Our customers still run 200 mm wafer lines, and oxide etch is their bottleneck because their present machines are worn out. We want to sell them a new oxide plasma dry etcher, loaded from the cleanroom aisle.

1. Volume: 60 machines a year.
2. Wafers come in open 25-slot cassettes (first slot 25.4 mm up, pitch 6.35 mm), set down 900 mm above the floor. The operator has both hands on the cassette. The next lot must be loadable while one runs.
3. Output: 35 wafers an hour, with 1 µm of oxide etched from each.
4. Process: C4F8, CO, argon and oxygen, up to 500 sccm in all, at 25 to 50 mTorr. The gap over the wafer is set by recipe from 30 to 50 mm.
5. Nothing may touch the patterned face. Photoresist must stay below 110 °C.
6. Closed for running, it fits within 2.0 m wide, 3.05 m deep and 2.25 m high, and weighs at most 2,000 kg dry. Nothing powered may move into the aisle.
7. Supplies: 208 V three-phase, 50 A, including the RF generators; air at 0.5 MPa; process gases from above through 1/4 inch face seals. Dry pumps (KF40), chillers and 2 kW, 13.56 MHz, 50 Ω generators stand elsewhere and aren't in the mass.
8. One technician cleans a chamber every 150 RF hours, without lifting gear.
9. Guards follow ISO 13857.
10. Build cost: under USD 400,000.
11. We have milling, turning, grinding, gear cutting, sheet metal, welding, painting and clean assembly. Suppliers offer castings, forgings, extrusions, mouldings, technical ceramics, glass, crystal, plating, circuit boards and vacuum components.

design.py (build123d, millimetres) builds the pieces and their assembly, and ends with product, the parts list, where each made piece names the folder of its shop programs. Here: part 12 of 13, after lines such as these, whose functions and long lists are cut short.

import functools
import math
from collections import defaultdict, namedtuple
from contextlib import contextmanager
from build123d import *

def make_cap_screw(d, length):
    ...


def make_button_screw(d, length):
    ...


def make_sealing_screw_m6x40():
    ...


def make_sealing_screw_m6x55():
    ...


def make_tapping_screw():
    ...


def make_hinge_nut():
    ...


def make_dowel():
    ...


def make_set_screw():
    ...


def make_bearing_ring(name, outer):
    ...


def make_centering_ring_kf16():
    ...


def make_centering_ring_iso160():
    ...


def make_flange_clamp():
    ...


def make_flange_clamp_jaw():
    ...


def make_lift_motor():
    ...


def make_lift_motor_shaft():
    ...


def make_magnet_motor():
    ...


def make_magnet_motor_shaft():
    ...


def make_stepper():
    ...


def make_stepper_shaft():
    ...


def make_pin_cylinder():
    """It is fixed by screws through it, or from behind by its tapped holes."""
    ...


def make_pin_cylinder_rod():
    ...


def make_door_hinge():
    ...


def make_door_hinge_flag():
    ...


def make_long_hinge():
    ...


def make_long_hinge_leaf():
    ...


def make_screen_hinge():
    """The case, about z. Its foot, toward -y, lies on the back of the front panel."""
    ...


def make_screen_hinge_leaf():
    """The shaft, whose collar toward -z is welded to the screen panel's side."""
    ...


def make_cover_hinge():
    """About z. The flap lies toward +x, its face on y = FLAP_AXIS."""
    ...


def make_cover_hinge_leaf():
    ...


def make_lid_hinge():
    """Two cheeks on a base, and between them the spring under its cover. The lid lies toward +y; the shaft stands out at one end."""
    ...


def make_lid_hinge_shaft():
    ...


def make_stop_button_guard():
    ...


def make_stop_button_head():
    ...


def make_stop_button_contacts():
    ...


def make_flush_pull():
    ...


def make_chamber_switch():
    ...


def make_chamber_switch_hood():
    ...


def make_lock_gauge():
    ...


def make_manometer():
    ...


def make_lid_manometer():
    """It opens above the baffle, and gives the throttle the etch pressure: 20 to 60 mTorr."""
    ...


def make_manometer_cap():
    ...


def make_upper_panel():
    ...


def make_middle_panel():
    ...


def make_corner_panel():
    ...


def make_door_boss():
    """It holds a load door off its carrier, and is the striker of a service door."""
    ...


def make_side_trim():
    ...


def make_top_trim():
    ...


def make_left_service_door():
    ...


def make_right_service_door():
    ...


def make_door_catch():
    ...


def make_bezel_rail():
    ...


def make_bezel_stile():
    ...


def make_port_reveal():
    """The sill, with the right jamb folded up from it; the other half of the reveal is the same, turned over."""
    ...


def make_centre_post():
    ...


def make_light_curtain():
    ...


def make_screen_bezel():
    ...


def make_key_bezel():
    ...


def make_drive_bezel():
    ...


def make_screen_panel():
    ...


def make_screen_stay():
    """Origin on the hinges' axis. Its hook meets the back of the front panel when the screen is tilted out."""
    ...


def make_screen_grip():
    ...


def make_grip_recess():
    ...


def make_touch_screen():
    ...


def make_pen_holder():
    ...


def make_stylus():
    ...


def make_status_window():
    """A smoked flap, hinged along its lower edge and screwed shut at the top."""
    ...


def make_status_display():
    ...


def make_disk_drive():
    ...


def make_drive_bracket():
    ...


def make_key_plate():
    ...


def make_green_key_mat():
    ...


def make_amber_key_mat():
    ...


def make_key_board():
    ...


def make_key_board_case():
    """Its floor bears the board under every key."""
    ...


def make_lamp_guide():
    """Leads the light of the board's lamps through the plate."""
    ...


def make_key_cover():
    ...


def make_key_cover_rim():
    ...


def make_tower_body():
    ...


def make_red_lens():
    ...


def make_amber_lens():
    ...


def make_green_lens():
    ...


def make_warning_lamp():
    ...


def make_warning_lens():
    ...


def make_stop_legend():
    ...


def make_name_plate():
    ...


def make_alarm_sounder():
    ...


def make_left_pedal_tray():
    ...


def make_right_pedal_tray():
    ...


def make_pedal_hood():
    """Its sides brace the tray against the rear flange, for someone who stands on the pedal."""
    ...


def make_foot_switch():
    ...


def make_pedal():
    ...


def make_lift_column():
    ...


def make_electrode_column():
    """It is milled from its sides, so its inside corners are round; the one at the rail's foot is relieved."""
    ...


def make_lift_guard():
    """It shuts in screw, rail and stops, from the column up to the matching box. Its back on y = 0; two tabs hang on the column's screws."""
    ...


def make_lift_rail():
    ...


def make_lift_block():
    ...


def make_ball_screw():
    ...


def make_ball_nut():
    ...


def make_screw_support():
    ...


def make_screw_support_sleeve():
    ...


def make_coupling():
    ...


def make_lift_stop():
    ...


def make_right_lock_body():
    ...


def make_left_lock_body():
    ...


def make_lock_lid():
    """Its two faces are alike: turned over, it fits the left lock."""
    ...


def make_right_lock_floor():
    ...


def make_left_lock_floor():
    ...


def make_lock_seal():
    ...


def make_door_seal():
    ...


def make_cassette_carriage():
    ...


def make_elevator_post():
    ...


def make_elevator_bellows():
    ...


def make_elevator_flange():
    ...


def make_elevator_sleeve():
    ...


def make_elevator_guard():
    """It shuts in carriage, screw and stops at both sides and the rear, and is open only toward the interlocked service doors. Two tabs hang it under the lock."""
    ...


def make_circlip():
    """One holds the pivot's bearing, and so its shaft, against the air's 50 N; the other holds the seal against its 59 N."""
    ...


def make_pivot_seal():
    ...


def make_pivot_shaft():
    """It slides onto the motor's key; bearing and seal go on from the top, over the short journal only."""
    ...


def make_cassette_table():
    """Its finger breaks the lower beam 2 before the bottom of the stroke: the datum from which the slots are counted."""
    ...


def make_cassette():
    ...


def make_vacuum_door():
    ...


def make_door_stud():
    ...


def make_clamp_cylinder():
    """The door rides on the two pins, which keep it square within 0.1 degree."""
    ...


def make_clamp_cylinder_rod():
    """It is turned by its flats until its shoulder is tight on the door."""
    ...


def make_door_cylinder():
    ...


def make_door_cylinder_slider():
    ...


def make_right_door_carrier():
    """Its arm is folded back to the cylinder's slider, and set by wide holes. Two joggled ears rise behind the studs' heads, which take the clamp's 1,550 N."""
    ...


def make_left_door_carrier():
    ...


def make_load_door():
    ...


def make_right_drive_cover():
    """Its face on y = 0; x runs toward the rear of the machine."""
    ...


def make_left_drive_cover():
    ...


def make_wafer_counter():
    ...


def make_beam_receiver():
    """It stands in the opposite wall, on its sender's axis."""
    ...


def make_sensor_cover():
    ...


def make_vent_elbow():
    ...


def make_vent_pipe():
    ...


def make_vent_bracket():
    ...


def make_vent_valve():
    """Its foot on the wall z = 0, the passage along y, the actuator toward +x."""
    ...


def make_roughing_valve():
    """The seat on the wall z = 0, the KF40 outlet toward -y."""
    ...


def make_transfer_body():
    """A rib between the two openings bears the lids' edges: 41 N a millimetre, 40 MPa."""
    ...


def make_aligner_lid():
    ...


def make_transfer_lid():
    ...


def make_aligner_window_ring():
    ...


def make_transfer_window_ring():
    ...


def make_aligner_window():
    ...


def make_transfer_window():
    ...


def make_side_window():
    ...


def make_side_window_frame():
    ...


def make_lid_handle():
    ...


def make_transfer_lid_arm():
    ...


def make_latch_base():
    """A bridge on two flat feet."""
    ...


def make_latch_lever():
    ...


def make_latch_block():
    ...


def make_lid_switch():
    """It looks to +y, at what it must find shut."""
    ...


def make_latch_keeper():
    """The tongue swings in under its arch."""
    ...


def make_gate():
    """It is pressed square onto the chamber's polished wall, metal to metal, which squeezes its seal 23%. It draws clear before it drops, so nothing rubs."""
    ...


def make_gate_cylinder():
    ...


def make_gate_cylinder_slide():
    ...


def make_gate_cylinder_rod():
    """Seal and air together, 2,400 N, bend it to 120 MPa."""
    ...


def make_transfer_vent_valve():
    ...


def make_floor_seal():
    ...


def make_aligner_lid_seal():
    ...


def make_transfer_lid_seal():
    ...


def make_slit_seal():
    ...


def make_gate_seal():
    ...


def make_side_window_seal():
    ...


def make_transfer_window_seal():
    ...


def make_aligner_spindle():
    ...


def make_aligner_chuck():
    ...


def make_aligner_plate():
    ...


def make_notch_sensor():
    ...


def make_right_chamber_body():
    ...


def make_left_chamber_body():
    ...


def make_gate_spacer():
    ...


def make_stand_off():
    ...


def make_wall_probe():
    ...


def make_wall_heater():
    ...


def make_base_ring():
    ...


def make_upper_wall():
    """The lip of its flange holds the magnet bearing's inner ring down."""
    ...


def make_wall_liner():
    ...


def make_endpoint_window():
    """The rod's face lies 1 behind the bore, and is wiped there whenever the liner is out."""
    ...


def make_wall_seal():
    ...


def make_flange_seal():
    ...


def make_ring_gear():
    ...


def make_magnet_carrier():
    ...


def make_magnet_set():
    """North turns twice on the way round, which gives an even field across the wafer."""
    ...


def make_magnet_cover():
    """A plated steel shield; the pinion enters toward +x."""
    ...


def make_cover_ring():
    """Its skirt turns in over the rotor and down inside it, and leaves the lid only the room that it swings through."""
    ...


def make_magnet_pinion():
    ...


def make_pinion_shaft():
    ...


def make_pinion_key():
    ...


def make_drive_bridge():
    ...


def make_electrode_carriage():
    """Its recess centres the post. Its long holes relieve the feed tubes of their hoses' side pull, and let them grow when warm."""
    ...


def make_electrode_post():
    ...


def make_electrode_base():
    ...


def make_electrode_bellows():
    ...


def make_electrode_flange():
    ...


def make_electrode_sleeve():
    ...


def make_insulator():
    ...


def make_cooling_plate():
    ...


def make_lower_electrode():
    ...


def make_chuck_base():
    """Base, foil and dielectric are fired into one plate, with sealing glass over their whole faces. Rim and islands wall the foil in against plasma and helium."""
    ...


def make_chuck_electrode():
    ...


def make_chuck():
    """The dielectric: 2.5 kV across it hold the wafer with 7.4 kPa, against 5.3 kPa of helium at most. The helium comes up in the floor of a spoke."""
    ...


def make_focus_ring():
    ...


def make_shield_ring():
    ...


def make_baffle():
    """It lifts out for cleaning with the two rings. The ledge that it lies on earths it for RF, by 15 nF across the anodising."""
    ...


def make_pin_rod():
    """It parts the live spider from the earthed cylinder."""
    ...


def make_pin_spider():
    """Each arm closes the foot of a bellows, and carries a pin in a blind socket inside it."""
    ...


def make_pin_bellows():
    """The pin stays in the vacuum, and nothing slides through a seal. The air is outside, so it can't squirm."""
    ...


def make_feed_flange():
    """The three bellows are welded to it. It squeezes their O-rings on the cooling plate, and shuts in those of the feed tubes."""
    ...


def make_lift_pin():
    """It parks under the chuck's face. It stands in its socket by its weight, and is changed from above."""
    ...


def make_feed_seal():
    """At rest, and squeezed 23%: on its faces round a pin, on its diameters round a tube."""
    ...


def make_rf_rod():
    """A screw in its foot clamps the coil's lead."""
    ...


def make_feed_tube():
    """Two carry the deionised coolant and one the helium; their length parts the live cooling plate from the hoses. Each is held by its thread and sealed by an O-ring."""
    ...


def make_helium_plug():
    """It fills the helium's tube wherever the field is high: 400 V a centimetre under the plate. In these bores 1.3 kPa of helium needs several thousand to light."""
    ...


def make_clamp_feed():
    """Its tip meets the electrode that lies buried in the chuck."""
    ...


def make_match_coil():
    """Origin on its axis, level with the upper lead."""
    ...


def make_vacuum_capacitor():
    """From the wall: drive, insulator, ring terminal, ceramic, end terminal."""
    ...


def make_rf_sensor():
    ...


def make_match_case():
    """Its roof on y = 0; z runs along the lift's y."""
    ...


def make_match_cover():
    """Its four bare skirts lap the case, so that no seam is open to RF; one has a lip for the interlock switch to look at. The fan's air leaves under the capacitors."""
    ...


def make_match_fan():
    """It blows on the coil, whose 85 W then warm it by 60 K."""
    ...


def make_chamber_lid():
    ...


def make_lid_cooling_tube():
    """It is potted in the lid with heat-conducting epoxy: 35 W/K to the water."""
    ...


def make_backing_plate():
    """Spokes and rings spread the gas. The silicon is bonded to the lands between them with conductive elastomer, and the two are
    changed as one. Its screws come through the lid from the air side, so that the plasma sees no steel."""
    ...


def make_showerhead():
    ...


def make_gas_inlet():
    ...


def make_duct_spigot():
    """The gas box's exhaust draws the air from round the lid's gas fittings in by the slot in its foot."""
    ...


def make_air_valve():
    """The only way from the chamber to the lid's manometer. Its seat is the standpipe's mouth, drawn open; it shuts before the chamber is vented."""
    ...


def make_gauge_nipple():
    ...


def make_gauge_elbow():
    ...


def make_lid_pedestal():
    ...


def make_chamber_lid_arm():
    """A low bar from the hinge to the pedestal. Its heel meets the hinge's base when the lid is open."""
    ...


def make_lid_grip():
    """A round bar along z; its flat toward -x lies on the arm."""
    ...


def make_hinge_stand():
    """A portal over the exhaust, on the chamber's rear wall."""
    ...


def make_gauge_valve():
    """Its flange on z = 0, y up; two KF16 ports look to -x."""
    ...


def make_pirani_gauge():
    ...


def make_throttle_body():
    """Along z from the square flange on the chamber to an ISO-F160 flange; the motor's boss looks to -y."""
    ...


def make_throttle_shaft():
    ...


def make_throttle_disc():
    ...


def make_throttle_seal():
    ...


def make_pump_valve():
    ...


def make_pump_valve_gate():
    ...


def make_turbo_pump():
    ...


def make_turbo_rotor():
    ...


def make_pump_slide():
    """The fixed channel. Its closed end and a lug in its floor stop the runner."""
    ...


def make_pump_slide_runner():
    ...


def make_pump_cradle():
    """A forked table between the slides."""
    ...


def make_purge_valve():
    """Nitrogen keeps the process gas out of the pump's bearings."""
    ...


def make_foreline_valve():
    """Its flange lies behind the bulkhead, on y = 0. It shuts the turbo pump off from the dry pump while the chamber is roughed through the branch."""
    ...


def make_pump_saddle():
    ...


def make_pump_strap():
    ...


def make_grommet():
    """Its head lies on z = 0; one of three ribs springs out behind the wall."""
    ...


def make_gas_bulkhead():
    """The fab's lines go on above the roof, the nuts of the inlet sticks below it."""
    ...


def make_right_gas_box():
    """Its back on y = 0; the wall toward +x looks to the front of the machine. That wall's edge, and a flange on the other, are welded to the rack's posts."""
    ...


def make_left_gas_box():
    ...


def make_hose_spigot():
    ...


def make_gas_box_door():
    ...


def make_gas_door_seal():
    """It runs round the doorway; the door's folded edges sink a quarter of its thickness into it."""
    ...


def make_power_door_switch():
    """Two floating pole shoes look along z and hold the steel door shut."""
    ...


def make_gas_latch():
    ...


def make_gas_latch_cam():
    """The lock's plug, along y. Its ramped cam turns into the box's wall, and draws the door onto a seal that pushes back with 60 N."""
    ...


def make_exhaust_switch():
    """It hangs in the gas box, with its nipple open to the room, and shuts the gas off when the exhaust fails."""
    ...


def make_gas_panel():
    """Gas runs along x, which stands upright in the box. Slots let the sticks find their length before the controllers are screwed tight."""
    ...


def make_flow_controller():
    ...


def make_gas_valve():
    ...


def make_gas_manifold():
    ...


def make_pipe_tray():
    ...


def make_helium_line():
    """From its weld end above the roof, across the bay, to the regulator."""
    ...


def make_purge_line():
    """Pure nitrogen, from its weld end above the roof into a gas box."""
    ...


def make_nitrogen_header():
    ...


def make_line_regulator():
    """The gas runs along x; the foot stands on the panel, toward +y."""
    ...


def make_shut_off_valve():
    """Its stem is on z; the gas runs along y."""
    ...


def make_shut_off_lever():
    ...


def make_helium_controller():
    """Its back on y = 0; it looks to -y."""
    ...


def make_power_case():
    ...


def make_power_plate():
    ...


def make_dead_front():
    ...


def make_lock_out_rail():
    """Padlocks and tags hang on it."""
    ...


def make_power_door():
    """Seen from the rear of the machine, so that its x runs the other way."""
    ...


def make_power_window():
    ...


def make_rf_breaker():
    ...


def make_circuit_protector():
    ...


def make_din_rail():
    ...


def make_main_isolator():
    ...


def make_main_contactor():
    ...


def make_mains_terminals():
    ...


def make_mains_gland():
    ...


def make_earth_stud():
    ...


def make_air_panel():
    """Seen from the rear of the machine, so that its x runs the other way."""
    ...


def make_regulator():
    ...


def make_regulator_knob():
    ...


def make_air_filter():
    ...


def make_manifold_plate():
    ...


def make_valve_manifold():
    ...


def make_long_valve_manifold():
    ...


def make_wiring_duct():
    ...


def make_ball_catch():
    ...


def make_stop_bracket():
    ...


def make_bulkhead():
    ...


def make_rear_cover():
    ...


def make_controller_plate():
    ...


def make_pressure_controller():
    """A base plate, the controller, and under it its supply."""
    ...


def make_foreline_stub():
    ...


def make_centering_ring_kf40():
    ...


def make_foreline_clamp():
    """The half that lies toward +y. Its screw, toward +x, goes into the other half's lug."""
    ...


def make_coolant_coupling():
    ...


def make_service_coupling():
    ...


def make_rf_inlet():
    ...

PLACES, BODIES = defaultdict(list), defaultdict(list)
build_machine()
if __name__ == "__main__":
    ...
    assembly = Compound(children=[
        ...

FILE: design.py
        *[place * make_pin_cylinder() for place in PLACES["Pin cylinder"]],  # Pin cylinder
        *[place * make_pin_cylinder_rod() for place in PLACES["Pin cylinder rod"]],  # Pin cylinder rod
        *[place * make_aligner_plate() for place in PLACES["Aligner plate"]],  # Aligner plate
        *[place * make_stepper() for place in PLACES["Stepper"]],  # Stepper
        *[place * make_stepper_shaft() for place in PLACES["Stepper shaft"]],  # Stepper shaft
        *[place * make_aligner_spindle() for place in PLACES["Aligner spindle"]],  # Aligner spindle
        *[place * make_aligner_chuck() for place in PLACES["Aligner chuck"]],  # Aligner chuck
        *[place * make_notch_sensor() for place in PLACES["Notch sensor"]],  # Notch sensor
        *[place * make_floor_seal() for place in PLACES["Floor seal"]],  # Floor seal
        *[place * make_transfer_body() for place in PLACES["Transfer body"]],  # Transfer body
        *[place * make_gate_cylinder() for place in PLACES["Gate cylinder"]],  # Gate cylinder
        *[place * make_gate_cylinder_slide() for place in PLACES["Gate cylinder slide"]],  # Gate cylinder slide
        *[place * make_gate_cylinder_rod() for place in PLACES["Gate cylinder rod"]],  # Gate cylinder rod
        *[place * make_slit_seal() for place in PLACES["Slit seal"]],  # Slit seal
        *[place * make_side_window_seal() for place in PLACES["Side window seal"]],  # Side window seal
        *[place * make_side_window() for place in PLACES["Side window"]],  # Side window
        *[place * make_side_window_frame() for place in PLACES["Side window frame"]],  # Side window frame
        *[place * make_roughing_valve() for place in PLACES["Roughing valve"]],  # Roughing valve
        *[place * make_lock_gauge() for place in PLACES["Lock gauge"]],  # Lock gauge
        *[place * make_transfer_vent_valve() for place in PLACES["Transfer vent valve"]],  # Transfer vent valve
        *[place * make_right_lock_floor() for place in PLACES["Right lock floor"]],  # Right lock floor
        *[place * make_elevator_post() for place in PLACES["Elevator post"]],  # Elevator post
        *[place * make_elevator_bellows() for place in PLACES["Elevator bellows"]],  # Elevator bellows
        *[place * make_elevator_flange() for place in PLACES["Elevator flange"]],  # Elevator flange
        *[place * make_elevator_sleeve() for place in PLACES["Elevator sleeve"]],  # Elevator sleeve
        *[place * make_elevator_guard() for place in PLACES["Elevator guard"]],  # Elevator guard
        *[place * make_circlip() for place in PLACES["Circlip"]],  # Circlip
        *[place * make_lift_column() for place in PLACES["Lift column"]],  # Lift column
        *[place * make_electrode_column() for place in PLACES["Electrode column"]],  # Electrode column
        *[place * make_lift_guard() for place in PLACES["Lift guard"]],  # Lift guard
        *[place * make_lift_rail() for place in PLACES["Lift rail"]],  # Lift rail
        *[place * make_lift_block() for place in PLACES["Lift block"]],  # Lift block
        *[place * make_screw_support() for place in PLACES["Screw support"]],  # Screw support
        *[place * make_screw_support_sleeve() for place in PLACES["Screw support sleeve"]],  # Screw support sleeve
        *[place * make_cassette_carriage() for place in PLACES["Cassette carriage"]],  # Cassette carriage
        *[place * make_lift_stop() for place in PLACES["Lift stop"]],  # Lift stop
        *[place * make_ball_screw() for place in PLACES["Ball screw"]],  # Ball screw
        *[place * make_ball_nut() for place in PLACES["Ball nut"]],  # Ball nut
        *[place * make_coupling() for place in PLACES["Coupling"]],  # Coupling
        *[place * make_lift_motor() for place in PLACES["Lift motor"]],  # Lift motor
        *[place * make_lift_motor_shaft() for place in PLACES["Lift motor shaft"]],  # Lift motor shaft
        *[place * make_pivot_seal() for place in PLACES["Pivot seal"]],  # Pivot seal
        *[place * make_pivot_shaft() for place in PLACES["Pivot shaft"]],  # Pivot shaft
        *[place * make_cassette_table() for place in PLACES["Cassette table"]],  # Cassette table
        *[place * make_cassette() for place in PLACES["Cassette"]],  # Cassette
        *[place * make_lock_seal() for place in PLACES["Lock seal"]],  # Lock seal
        *[place * make_right_lock_body() for place in PLACES["Right lock body"]],  # Right lock body
        *[place * make_lock_lid() for place in PLACES["Lock lid"]],  # Lock lid
        *[place * make_door_cylinder() for place in PLACES["Door cylinder"]],  # Door cylinder
        *[place * make_door_cylinder_slider() for place in PLACES["Door cylinder slider"]],  # Door cylinder slider
        *[place * make_door_stud() for place in PLACES["Door stud"]],  # Door stud
        *[place * make_vacuum_door() for place in PLACES["Vacuum door"]],  # Vacuum door
        *[place * make_door_seal() for place in PLACES["Door seal"]],  # Door seal
        *[place * make_clamp_cylinder() for place in PLACES["Clamp cylinder"]],  # Clamp cylinder
        *[place * make_clamp_cylinder_rod() for place in PLACES["Clamp cylinder rod"]],  # Clamp cylinder rod
        *[place * make_right_door_carrier() for place in PLACES["Right door carrier"]],  # Right door carrier
        *[place * make_load_door() for place in PLACES["Load door"]],  # Load door
        *[place * make_door_boss() for place in PLACES["Door boss"]],  # Door boss
        *[place * make_right_drive_cover() for place in PLACES["Right drive cover"]],  # Right drive cover
        *[place * make_wafer_counter() for place in PLACES["Wafer counter"]],  # Wafer counter
        *[place * make_beam_receiver() for place in PLACES["Beam receiver"]],  # Beam receiver
        *[place * make_sensor_cover() for place in PLACES["Sensor cover"]],  # Sensor cover
        *[place * make_vent_bracket() for place in PLACES["Vent bracket"]],  # Vent bracket
        *[place * make_centering_ring_kf16() for place in PLACES["Centering ring KF16"]],  # Centering ring KF16
        *[place * make_vent_elbow() for place in PLACES["Vent elbow"]],  # Vent elbow
        *[place * make_vent_valve() for place in PLACES["Vent valve"]],  # Vent valve
        *[place * make_vent_pipe() for place in PLACES["Vent pipe"]],  # Vent pipe
        *[place * make_right_chamber_body() for place in PLACES["Right chamber body"]],  # Right chamber body
        *[place * make_electrode_base() for place in PLACES["Electrode base"]],  # Electrode base
        *[place * make_electrode_post() for place in PLACES["Electrode post"]],  # Electrode post
        *[place * make_electrode_bellows() for place in PLACES["Electrode bellows"]],  # Electrode bellows
        *[place * make_electrode_flange() for place in PLACES["Electrode flange"]],  # Electrode flange
        *[place * make_electrode_sleeve() for place in PLACES["Electrode sleeve"]],  # Electrode sleeve
        *[place * make_flange_seal() for place in PLACES["Flange seal"]],  # Flange seal
        *[place * make_electrode_carriage() for place in PLACES["Electrode carriage"]],  # Electrode carriage
        *[place * make_pin_rod() for place in PLACES["Pin rod"]],  # Pin rod
        *[place * make_pin_spider() for place in PLACES["Pin spider"]],  # Pin spider
        *[place * make_lift_pin() for place in PLACES["Lift pin"]],  # Lift pin
        *[place * make_cooling_plate() for place in PLACES["Cooling plate"]],  # Cooling plate
        *[place * make_feed_tube() for place in PLACES["Feed tube"]],  # Feed tube
        *[place * make_rf_rod() for place in PLACES["RF rod"]],  # RF rod
        *[place * make_helium_plug() for place in PLACES["Helium plug"]],  # Helium plug
        *[place * make_lower_electrode() for place in PLACES["Lower electrode"]],  # Lower electrode
        *[place * make_chuck_base() for place in PLACES["Chuck base"]],  # Chuck base
        *[place * make_chuck_electrode() for place in PLACES["Chuck electrode"]],  # Chuck electrode

        *[place * make_chuck() for place in PLACES["Chuck"]],  # Chuck
        *[place * make_clamp_feed() for place in PLACES["Clamp feed"]],  # Clamp feed
        *[place * make_feed_seal() for place in PLACES["Feed seal"]],  # Feed seal
        *[place * make_feed_flange() for place in PLACES["Feed flange"]],  # Feed flange
        *[place * make_pin_bellows() for place in PLACES["Pin bellows"]],  # Pin bellows
        *[place * make_insulator() for place in PLACES["Insulator"]],  # Insulator
        *[place * make_baffle() for place in PLACES["Baffle"]],  # Baffle
        *[place * make_shield_ring() for place in PLACES["Shield ring"]],  # Shield ring
        *[place * make_focus_ring() for place in PLACES["Focus ring"]],  # Focus ring
        *[place * make_match_case() for place in PLACES["Match case"]],  # Match case
        *[place * make_vacuum_capacitor() for place in PLACES["Vacuum capacitor"]],  # Vacuum capacitor
        *[place * make_match_coil() for place in PLACES["Match coil"]],  # Match coil
        *[place * make_rf_sensor() for place in PLACES["RF sensor"]],  # RF sensor
        *[place * make_match_cover() for place in PLACES["Match cover"]],  # Match cover
        *[place * make_match_fan() for place in PLACES["Match fan"]],  # Match fan
        *[place * make_gate_spacer() for place in PLACES["Gate spacer"]],  # Gate spacer
        *[place * make_wall_seal() for place in PLACES["Wall seal"]],  # Wall seal
        *[place * make_base_ring() for place in PLACES["Base ring"]],  # Base ring
        *[place * make_upper_wall() for place in PLACES["Upper wall"]],  # Upper wall
        *[place * make_endpoint_window() for place in PLACES["Endpoint window"]],  # Endpoint window
        *[place * make_wall_liner() for place in PLACES["Wall liner"]],  # Wall liner
        *[place * make_chamber_switch() for place in PLACES["Chamber switch"]],  # Chamber switch
        *[place * make_chamber_switch_hood() for place in PLACES["Chamber switch hood"]],  # Chamber switch hood
        *[place * make_stand_off() for place in PLACES["Stand-off"]],  # Stand-off
        *[place * make_wall_probe() for place in PLACES["Wall probe"]],  # Wall probe
        *[place * make_gauge_valve() for place in PLACES["Gauge valve"]],  # Gauge valve
        *[place * make_manometer() for place in PLACES["Manometer"]],  # Manometer
        *[place * make_manometer_cap() for place in PLACES["Manometer cap"]],  # Manometer cap
        *[place * make_flange_clamp() for place in PLACES["Flange clamp"]],  # Flange clamp
        *[place * make_flange_clamp_jaw() for place in PLACES["Flange clamp jaw"]],  # Flange clamp jaw
        *[place * make_pirani_gauge() for place in PLACES["Pirani gauge"]],  # Pirani gauge
        *[place * make_wall_heater() for place in PLACES["Wall heater"]],  # Wall heater
        *[place * make_left_lock_floor() for place in PLACES["Left lock floor"]],  # Left lock floor
        *[place * make_left_lock_body() for place in PLACES["Left lock body"]],  # Left lock body
        *[place * make_left_door_carrier() for place in PLACES["Left door carrier"]],  # Left door carrier
        *[place * make_left_drive_cover() for place in PLACES["Left drive cover"]],  # Left drive cover
        *[place * make_left_chamber_body() for place in PLACES["Left chamber body"]],  # Left chamber body
        *[place * make_gate() for place in PLACES["Gate"]],  # Gate
        *[place * make_gate_seal() for place in PLACES["Gate seal"]],  # Gate seal
        *[place * make_aligner_lid_seal() for place in PLACES["Aligner lid seal"]],  # Aligner lid seal
        *[place * make_aligner_lid() for place in PLACES["Aligner lid"]],  # Aligner lid
        *[place * make_aligner_window() for place in PLACES["Aligner window"]],  # Aligner window
        *[place * make_aligner_window_ring() for place in PLACES["Aligner window ring"]],  # Aligner window ring
        *[place * make_lid_handle() for place in PLACES["Lid handle"]],  # Lid handle
        *[place * make_transfer_lid_seal() for place in PLACES["Transfer lid seal"]],  # Transfer lid seal
        *[place * make_transfer_lid() for place in PLACES["Transfer lid"]],  # Transfer lid
        *[place * make_transfer_window_seal() for place in PLACES["Transfer window seal"]],  # Transfer window seal
        *[place * make_transfer_window() for place in PLACES["Transfer window"]],  # Transfer window
        *[place * make_transfer_window_ring() for place in PLACES["Transfer window ring"]],  # Transfer window ring
        *[place * make_lid_hinge() for place in PLACES["Lid hinge"]],  # Lid hinge
        *[place * make_lid_hinge_shaft() for place in PLACES["Lid hinge shaft"]],  # Lid hinge shaft
        *[place * make_transfer_lid_arm() for place in PLACES["Transfer lid arm"]],  # Transfer lid arm
        *[place * make_hinge_nut() for place in PLACES["Hinge nut"]],  # Hinge nut
        *[place * make_dowel() for place in PLACES["Dowel"]],  # Dowel
        *[place * make_set_screw() for place in PLACES["Set screw"]],  # Set screw
        *[place * make_latch_base() for place in PLACES["Latch base"]],  # Latch base
        *[place * make_latch_lever() for place in PLACES["Latch lever"]],  # Latch lever
        *[place * make_latch_block() for place in PLACES["Latch block"]],  # Latch block
        *[place * make_lid_switch() for place in PLACES["Lid switch"]],  # Lid switch
        *[place * make_latch_keeper() for place in PLACES["Latch keeper"]],  # Latch keeper
        *[place * make_magnet_pinion() for place in PLACES["Magnet pinion"]],  # Magnet pinion
        *[place * make_pinion_shaft() for place in PLACES["Pinion shaft"]],  # Pinion shaft
        *[place * make_pinion_key() for place in PLACES["Pinion key"]],  # Pinion key
        *[place * make_ring_gear() for place in PLACES["Ring gear"]],  # Ring gear
        *[place * make_magnet_carrier() for place in PLACES["Magnet carrier"]],  # Magnet carrier
        *[place * make_magnet_set() for place in PLACES["Magnet set"]],  # Magnet set
        *[place * make_magnet_cover() for place in PLACES["Magnet cover"]],  # Magnet cover
        *[place * make_cover_ring() for place in PLACES["Cover ring"]],  # Cover ring
        *[place * make_hinge_stand() for place in PLACES["Hinge stand"]],  # Hinge stand
        *[place * make_chamber_lid() for place in PLACES["Chamber lid"]],  # Chamber lid
        *[place * make_lid_cooling_tube() for place in PLACES["Lid cooling tube"]],  # Lid cooling tube
        *[place * make_backing_plate() for place in PLACES["Backing plate"]],  # Backing plate
        *[place * make_showerhead() for place in PLACES["Showerhead"]],  # Showerhead
        *[place * make_gas_inlet() for place in PLACES["Gas inlet"]],  # Gas inlet
        *[place * make_duct_spigot() for place in PLACES["Duct spigot"]],  # Duct spigot
        *[place * make_lid_pedestal() for place in PLACES["Lid pedestal"]],  # Lid pedestal
        *[place * make_gauge_nipple() for place in PLACES["Gauge nipple"]],  # Gauge nipple
        *[place * make_air_valve() for place in PLACES["Air valve"]],  # Air valve
        *[place * make_gauge_elbow() for place in PLACES["Gauge elbow"]],  # Gauge elbow
        *[place * make_lid_manometer() for place in PLACES["Lid manometer"]],  # Lid manometer
        *[place * make_chamber_lid_arm() for place in PLACES["Chamber lid arm"]],  # Chamber lid arm
        *[place * make_lid_grip() for place in PLACES["Lid grip"]],  # Lid grip
        *[place * make_throttle_body() for place in PLACES["Throttle body"]],  # Throttle body
        *[place * make_throttle_seal() for place in PLACES["Throttle seal"]],  # Throttle seal
        *[place * make_throttle_shaft() for place in PLACES["Throttle shaft"]],  # Throttle shaft
        *[place * make_throttle_disc() for place in PLACES["Throttle disc"]],  # Throttle disc
        *[place * make_centering_ring_iso160() for place in PLACES["Centering ring ISO160"]],  # Centering ring ISO160
        *[place * make_pump_valve() for place in PLACES["Pump valve"]],  # Pump valve
        *[place * make_pump_valve_gate() for place in PLACES["Pump valve gate"]],  # Pump valve gate
        *[place * make_pump_slide() for place in PLACES["Pump slide"]],  # Pump slide
        *[place * make_pump_slide_runner() for place in PLACES["Pump slide runner"]],  # Pump slide runner
        *[place * make_pump_cradle() for place in PLACES["Pump cradle"]],  # Pump cradle
        *[place * make_pump_saddle() for place in PLACES["Pump saddle"]],  # Pump saddle
        *[place * make_purge_valve() for place in PLACES["Purge valve"]],  # Purge valve
        *[place * make_turbo_pump() for place in PLACES["Turbo pump"]],  # Turbo pump
        *[place * make_turbo_rotor() for place in PLACES["Turbo rotor"]],  # Turbo rotor
        *[place * make_pump_strap() for place in PLACES["Pump strap"]],  # Pump strap
        *[place * make_drive_bridge() for place in PLACES["Drive bridge"]],  # Drive bridge
        *[place * make_magnet_motor() for place in PLACES["Magnet motor"]],  # Magnet motor
        *[place * make_magnet_motor_shaft() for place in PLACES["Magnet motor shaft"]],  # Magnet motor shaft
        *[place * make_right_gas_box() for place in PLACES["Right gas box"]],  # Right gas box
        *[place * make_left_gas_box() for place in PLACES["Left gas box"]],  # Left gas box
        *[place * make_hose_spigot() for place in PLACES["Hose spigot"]],  # Hose spigot
        *[place * make_grommet() for place in PLACES["Grommet"]],  # Grommet
        *[place * make_long_hinge() for place in PLACES["Long hinge"]],  # Long hinge
        *[place * make_long_hinge_leaf() for place in PLACES["Long hinge leaf"]],  # Long hinge leaf
        *[place * make_gas_panel() for place in PLACES["Gas panel"]],  # Gas panel
        *[place * make_flow_controller() for place in PLACES["Flow controller"]],  # Flow controller
        *[place * make_gas_valve() for place in PLACES["Gas valve"]],  # Gas valve
        *[place * make_gas_manifold() for place in PLACES["Gas manifold"]],  # Gas manifold
        *[place * make_gas_latch() for place in PLACES["Gas latch"]],  # Gas latch
        *[place * make_gas_latch_cam() for place in PLACES["Gas latch cam"]],  # Gas latch cam
        *[place * make_exhaust_switch() for place in PLACES["Exhaust switch"]],  # Exhaust switch
        *[place * make_gas_box_door() for place in PLACES["Gas box door"]],  # Gas box door
        *[place * make_gas_door_seal() for place in PLACES["Gas door seal"]],  # Gas door seal
        *[place * make_flush_pull() for place in PLACES["Flush pull"]],  # Flush pull
        *[place * make_door_hinge() for place in PLACES["Door hinge"]],  # Door hinge
        *[place * make_door_hinge_flag() for place in PLACES["Door hinge flag"]],  # Door hinge flag
        *[place * make_pipe_tray() for place in PLACES["Pipe tray"]],  # Pipe tray
        *[place * make_helium_line() for place in PLACES["Helium line"]],  # Helium line
        *[place * make_purge_line() for place in PLACES["Purge line"]],  # Purge line
        *[place * make_nitrogen_header() for place in PLACES["Nitrogen header"]],  # Nitrogen header
        *[place * make_line_regulator() for place in PLACES["Line regulator"]],  # Line regulator
        *[place * make_shut_off_valve() for place in PLACES["Shut-off valve"]],  # Shut-off valve
        *[place * make_shut_off_lever() for place in PLACES["Shut-off lever"]],  # Shut-off lever
        *[place * make_gas_bulkhead() for place in PLACES["Gas bulkhead"]],  # Gas bulkhead
        *[place * make_manifold_plate() for place in PLACES["Manifold plate"]],  # Manifold plate
        *[place * make_valve_manifold() for place in PLACES["Valve manifold"]],  # Valve manifold
        *[place * make_long_valve_manifold() for place in PLACES["Long valve manifold"]],  # Long valve manifold
        *[place * make_helium_controller() for place in PLACES["Helium controller"]],  # Helium controller
        *[place * make_power_case() for place in PLACES["Power case"]],  # Power case
        *[place * make_power_plate() for place in PLACES["Power plate"]],  # Power plate
        *[place * make_circuit_protector() for place in PLACES["Circuit protector"]],  # Circuit protector
        *[place * make_rf_breaker() for place in PLACES["RF breaker"]],  # RF breaker
        *[place * make_din_rail() for place in PLACES["DIN rail"]],  # DIN rail
        *[place * make_mains_terminals() for place in PLACES["Mains terminals"]],  # Mains terminals
        *[place * make_main_isolator() for place in PLACES["Main isolator"]],  # Main isolator
        *[place * make_main_contactor() for place in PLACES["Main contactor"]],  # Main contactor
        *[place * make_earth_stud() for place in PLACES["Earth stud"]],  # Earth stud
        *[place * make_dead_front() for place in PLACES["Dead front"]],  # Dead front
        *[place * make_lock_out_rail() for place in PLACES["Lock-out rail"]],  # Lock-out rail
        *[place * make_power_door_switch() for place in PLACES["Power door switch"]],  # Power door switch
        *[place * make_mains_gland() for place in PLACES["Mains gland"]],  # Mains gland
        *[place * make_power_door() for place in PLACES["Power door"]],  # Power door
        *[place * make_power_window() for place in PLACES["Power window"]],  # Power window
        *[place * make_air_panel() for place in PLACES["Air panel"]],  # Air panel
        *[place * make_regulator() for place in PLACES["Regulator"]],  # Regulator
        *[place * make_regulator_knob() for place in PLACES["Regulator knob"]],  # Regulator knob
        *[place * make_air_filter() for place in PLACES["Air filter"]],  # Air filter
        *[place * make_wiring_duct() for place in PLACES["Wiring duct"]],  # Wiring duct
        *[place * make_ball_catch() for place in PLACES["Ball catch"]],  # Ball catch
        *[place * make_stop_bracket() for place in PLACES["Stop bracket"]],  # Stop bracket
        *[place * make_stop_button_guard() for place in PLACES["Stop button guard"]],  # Stop button guard
        *[place * make_stop_button_head() for place in PLACES["Stop button head"]],  # Stop button head
        *[place * make_stop_button_contacts() for place in PLACES["Stop button contacts"]],  # Stop button contacts
        *[place * make_bulkhead() for place in PLACES["Bulkhead"]],  # Bulkhead
        *[place * make_rear_cover() for place in PLACES["Rear cover"]],  # Rear cover
        *[place * make_controller_plate() for place in PLACES["Controller plate"]],  # Controller plate
        *[place * make_foreline_stub() for place in PLACES["Foreline stub"]],  # Foreline stub
        *[place * make_centering_ring_kf40() for place in PLACES["Centering ring KF40"]],  # Centering ring KF40
        *[place * make_foreline_clamp() for place in PLACES["Foreline clamp"]],  # Foreline clamp
        *[place * make_foreline_valve() for place in PLACES["Foreline valve"]],  # Foreline valve
        *[place * make_coolant_coupling() for place in PLACES["Coolant coupling"]],  # Coolant coupling
        *[place * make_service_coupling() for place in PLACES["Service coupling"]],  # Service coupling
        *[place * make_rf_inlet() for place in PLACES["RF inlet"]],  # RF inlet
        *[place * make_pressure_controller() for place in PLACES["Pressure controller"]],  # Pressure controller
        *[place * make_side_trim() for place in PLACES["Side trim"]],  # Side trim
        *[place * make_top_trim() for place in PLACES["Top trim"]],  # Top trim
        *[place * make_right_pedal_tray() for place in PLACES["Right pedal tray"]],  # Right pedal tray
        *[place * make_foot_switch() for place in PLACES["Foot switch"]],  # Foot switch
        *[place * make_pedal() for place in PLACES["Pedal"]],  # Pedal
        *[place * make_pedal_hood() for place in PLACES["Pedal hood"]],  # Pedal hood
        *[place * make_left_pedal_tray() for place in PLACES["Left pedal tray"]],  # Left pedal tray
        *[place * make_upper_panel() for place in PLACES["Upper panel"]],  # Upper panel
        *[place * make_tower_body() for place in PLACES["Tower body"]],  # Tower body
        *[place * make_green_lens() for place in PLACES["Green lens"]],  # Green lens
        *[place * make_amber_lens() for place in PLACES["Amber lens"]],  # Amber lens
        *[place * make_red_lens() for place in PLACES["Red lens"]],  # Red lens
        *[place * make_warning_lamp() for place in PLACES["Warning lamp"]],  # Warning lamp
        *[place * make_warning_lens() for place in PLACES["Warning lens"]],  # Warning lens
        *[place * make_stop_legend() for place in PLACES["Stop legend"]],  # Stop legend
        *[place * make_name_plate() for place in PLACES["Name plate"]],  # Name plate
        *[place * make_alarm_sounder() for place in PLACES["Alarm sounder"]],  # Alarm sounder
        *[place * make_middle_panel() for place in PLACES["Middle panel"]],  # Middle panel
        *[place * make_tapping_screw() for place in PLACES["Tapping screw"]],  # Tapping screw
        *[place * make_port_reveal() for place in PLACES["Port reveal"]],  # Port reveal
        *[place * make_centre_post() for place in PLACES["Centre post"]],  # Centre post
        *[place * make_light_curtain() for place in PLACES["Light curtain"]],  # Light curtain
        *[place * make_bezel_rail() for place in PLACES["Bezel rail"]],  # Bezel rail
        *[place * make_bezel_stile() for place in PLACES["Bezel stile"]],  # Bezel stile
        *[place * make_grip_recess() for place in PLACES["Grip recess"]],  # Grip recess
        *[place * make_drive_bracket() for place in PLACES["Drive bracket"]],  # Drive bracket
        *[place * make_screen_panel() for place in PLACES["Screen panel"]],  # Screen panel
        *[place * make_screen_stay() for place in PLACES["Screen stay"]],  # Screen stay
        *[place * make_screen_grip() for place in PLACES["Screen grip"]],  # Screen grip
        *[place * make_screen_bezel() for place in PLACES["Screen bezel"]],  # Screen bezel
        *[place * make_touch_screen() for place in PLACES["Touch screen"]],  # Touch screen
        *[place * make_pen_holder() for place in PLACES["Pen holder"]],  # Pen holder
        *[place * make_stylus() for place in PLACES["Stylus"]],  # Stylus
        *[place * make_screen_hinge() for place in PLACES["Screen hinge"]],  # Screen hinge
        *[place * make_screen_hinge_leaf() for place in PLACES["Screen hinge leaf"]],  # Screen hinge leaf
        *[place * make_status_display() for place in PLACES["Status display"]],  # Status display
        *[place * make_drive_bezel() for place in PLACES["Drive bezel"]],  # Drive bezel
        *[place * make_disk_drive() for place in PLACES["Disk drive"]],  # Disk drive
        *[place * make_key_bezel() for place in PLACES["Key bezel"]],  # Key bezel
        *[place * make_key_plate() for place in PLACES["Key plate"]],  # Key plate
        *[place * make_green_key_mat() for place in PLACES["Green key mat"]],  # Green key mat
        *[place * make_amber_key_mat() for place in PLACES["Amber key mat"]],  # Amber key mat
        *[place * make_lamp_guide() for place in PLACES["Lamp guide"]],  # Lamp guide
        *[place * make_key_board_case() for place in PLACES["Key board case"]],  # Key board case
        *[place * make_key_board() for place in PLACES["Key board"]],  # Key board
        *[place * make_key_cover() for place in PLACES["Key cover"]],  # Key cover
        *[place * make_key_cover_rim() for place in PLACES["Key cover rim"]],  # Key cover rim
        *[place * make_cover_hinge() for place in PLACES["Cover hinge"]],  # Cover hinge
        *[place * make_cover_hinge_leaf() for place in PLACES["Cover hinge leaf"]],  # Cover hinge leaf
        *[place * make_status_window() for place in PLACES["Status window"]],  # Status window
        *[place * make_corner_panel() for place in PLACES["Corner panel"]],  # Corner panel
        *[place * make_door_catch() for place in PLACES["Door catch"]],  # Door catch
        *[place * make_right_service_door() for place in PLACES["Right service door"]],  # Right service door
        *[place * make_left_service_door() for place in PLACES["Left service door"]],  # Left service door
        *[place * make_bearing_ring("Turret bearing", True) for place in PLACES["Turret bearing outer"]],  # Turret bearing outer
        *[place * make_bearing_ring("Turret bearing", False) for place in PLACES["Turret bearing inner"]],  # Turret bearing inner
        *[place * make_bearing_ring("Bearing 6004", True) for place in PLACES["Bearing 6004 outer"]],  # Bearing 6004 outer
        *[place * make_bearing_ring("Bearing 6004", False) for place in PLACES["Bearing 6004 inner"]],  # Bearing 6004 inner
        *[place * make_bearing_ring("Elbow bearing", True) for place in PLACES["Elbow bearing outer"]],  # Elbow bearing outer
        *[place * make_bearing_ring("Elbow bearing", False) for place in PLACES["Elbow bearing inner"]],  # Elbow bearing inner
        *[place * make_bearing_ring("Wrist bearing", True) for place in PLACES["Wrist bearing outer"]],  # Wrist bearing outer
        *[place * make_bearing_ring("Wrist bearing", False) for place in PLACES["Wrist bearing inner"]],  # Wrist bearing inner
        *[place * make_bearing_ring("Bearing 6805", True) for place in PLACES["Bearing 6805 outer"]],  # Bearing 6805 outer
        *[place * make_bearing_ring("Bearing 6805", False) for place in PLACES["Bearing 6805 inner"]],  # Bearing 6805 inner
        *[place * make_bearing_ring("Magnet bearing", True) for place in PLACES["Magnet bearing outer"]],  # Magnet bearing outer
        *[place * make_bearing_ring("Magnet bearing", False) for place in PLACES["Magnet bearing inner"]],  # Magnet bearing inner
        *[place * make_cap_screw(4, 10) for place in PLACES["Cap screw M4x10"]],  # Cap screw M4x10
        *[place * make_cap_screw(4, 20) for place in PLACES["Cap screw M4x20"]],  # Cap screw M4x20
        *[place * make_cap_screw(5, 12) for place in PLACES["Cap screw M5x12"]],  # Cap screw M5x12
        *[place * make_cap_screw(5, 16) for place in PLACES["Cap screw M5x16"]],  # Cap screw M5x16
        *[place * make_cap_screw(5, 25) for place in PLACES["Cap screw M5x25"]],  # Cap screw M5x25
        *[place * make_cap_screw(5, 50) for place in PLACES["Cap screw M5x50"]],  # Cap screw M5x50
        *[place * make_cap_screw(6, 25) for place in PLACES["Cap screw M6x25"]],  # Cap screw M6x25
        *[place * make_sealing_screw_m6x40() for place in PLACES["Sealing screw M6x40"]],  # Sealing screw M6x40
        *[place * make_sealing_screw_m6x55() for place in PLACES["Sealing screw M6x55"]],  # Sealing screw M6x55
        *[place * make_cap_screw(8, 30) for place in PLACES["Cap screw M8x30"]],  # Cap screw M8x30
        *[place * make_cap_screw(8, 110) for place in PLACES["Cap screw M8x110"]],  # Cap screw M8x110
        *[place * make_cap_screw(10, 30) for place in PLACES["Cap screw M10x30"]],  # Cap screw M10x30
        *[place * make_button_screw(3, 5) for place in PLACES["Button screw M3x5"]],  # Button screw M3x5
        *[place * make_button_screw(3, 8) for place in PLACES["Button screw M3x8"]],  # Button screw M3x8
        *[place * make_button_screw(4, 8) for place in PLACES["Button screw M4x8"]],  # Button screw M4x8
        *[place * make_button_screw(5, 8) for place in PLACES["Button screw M5x8"]],  # Button screw M5x8
    ])

    product = {
        "name": "Oxide plasma etcher",
        "yearly": 60,
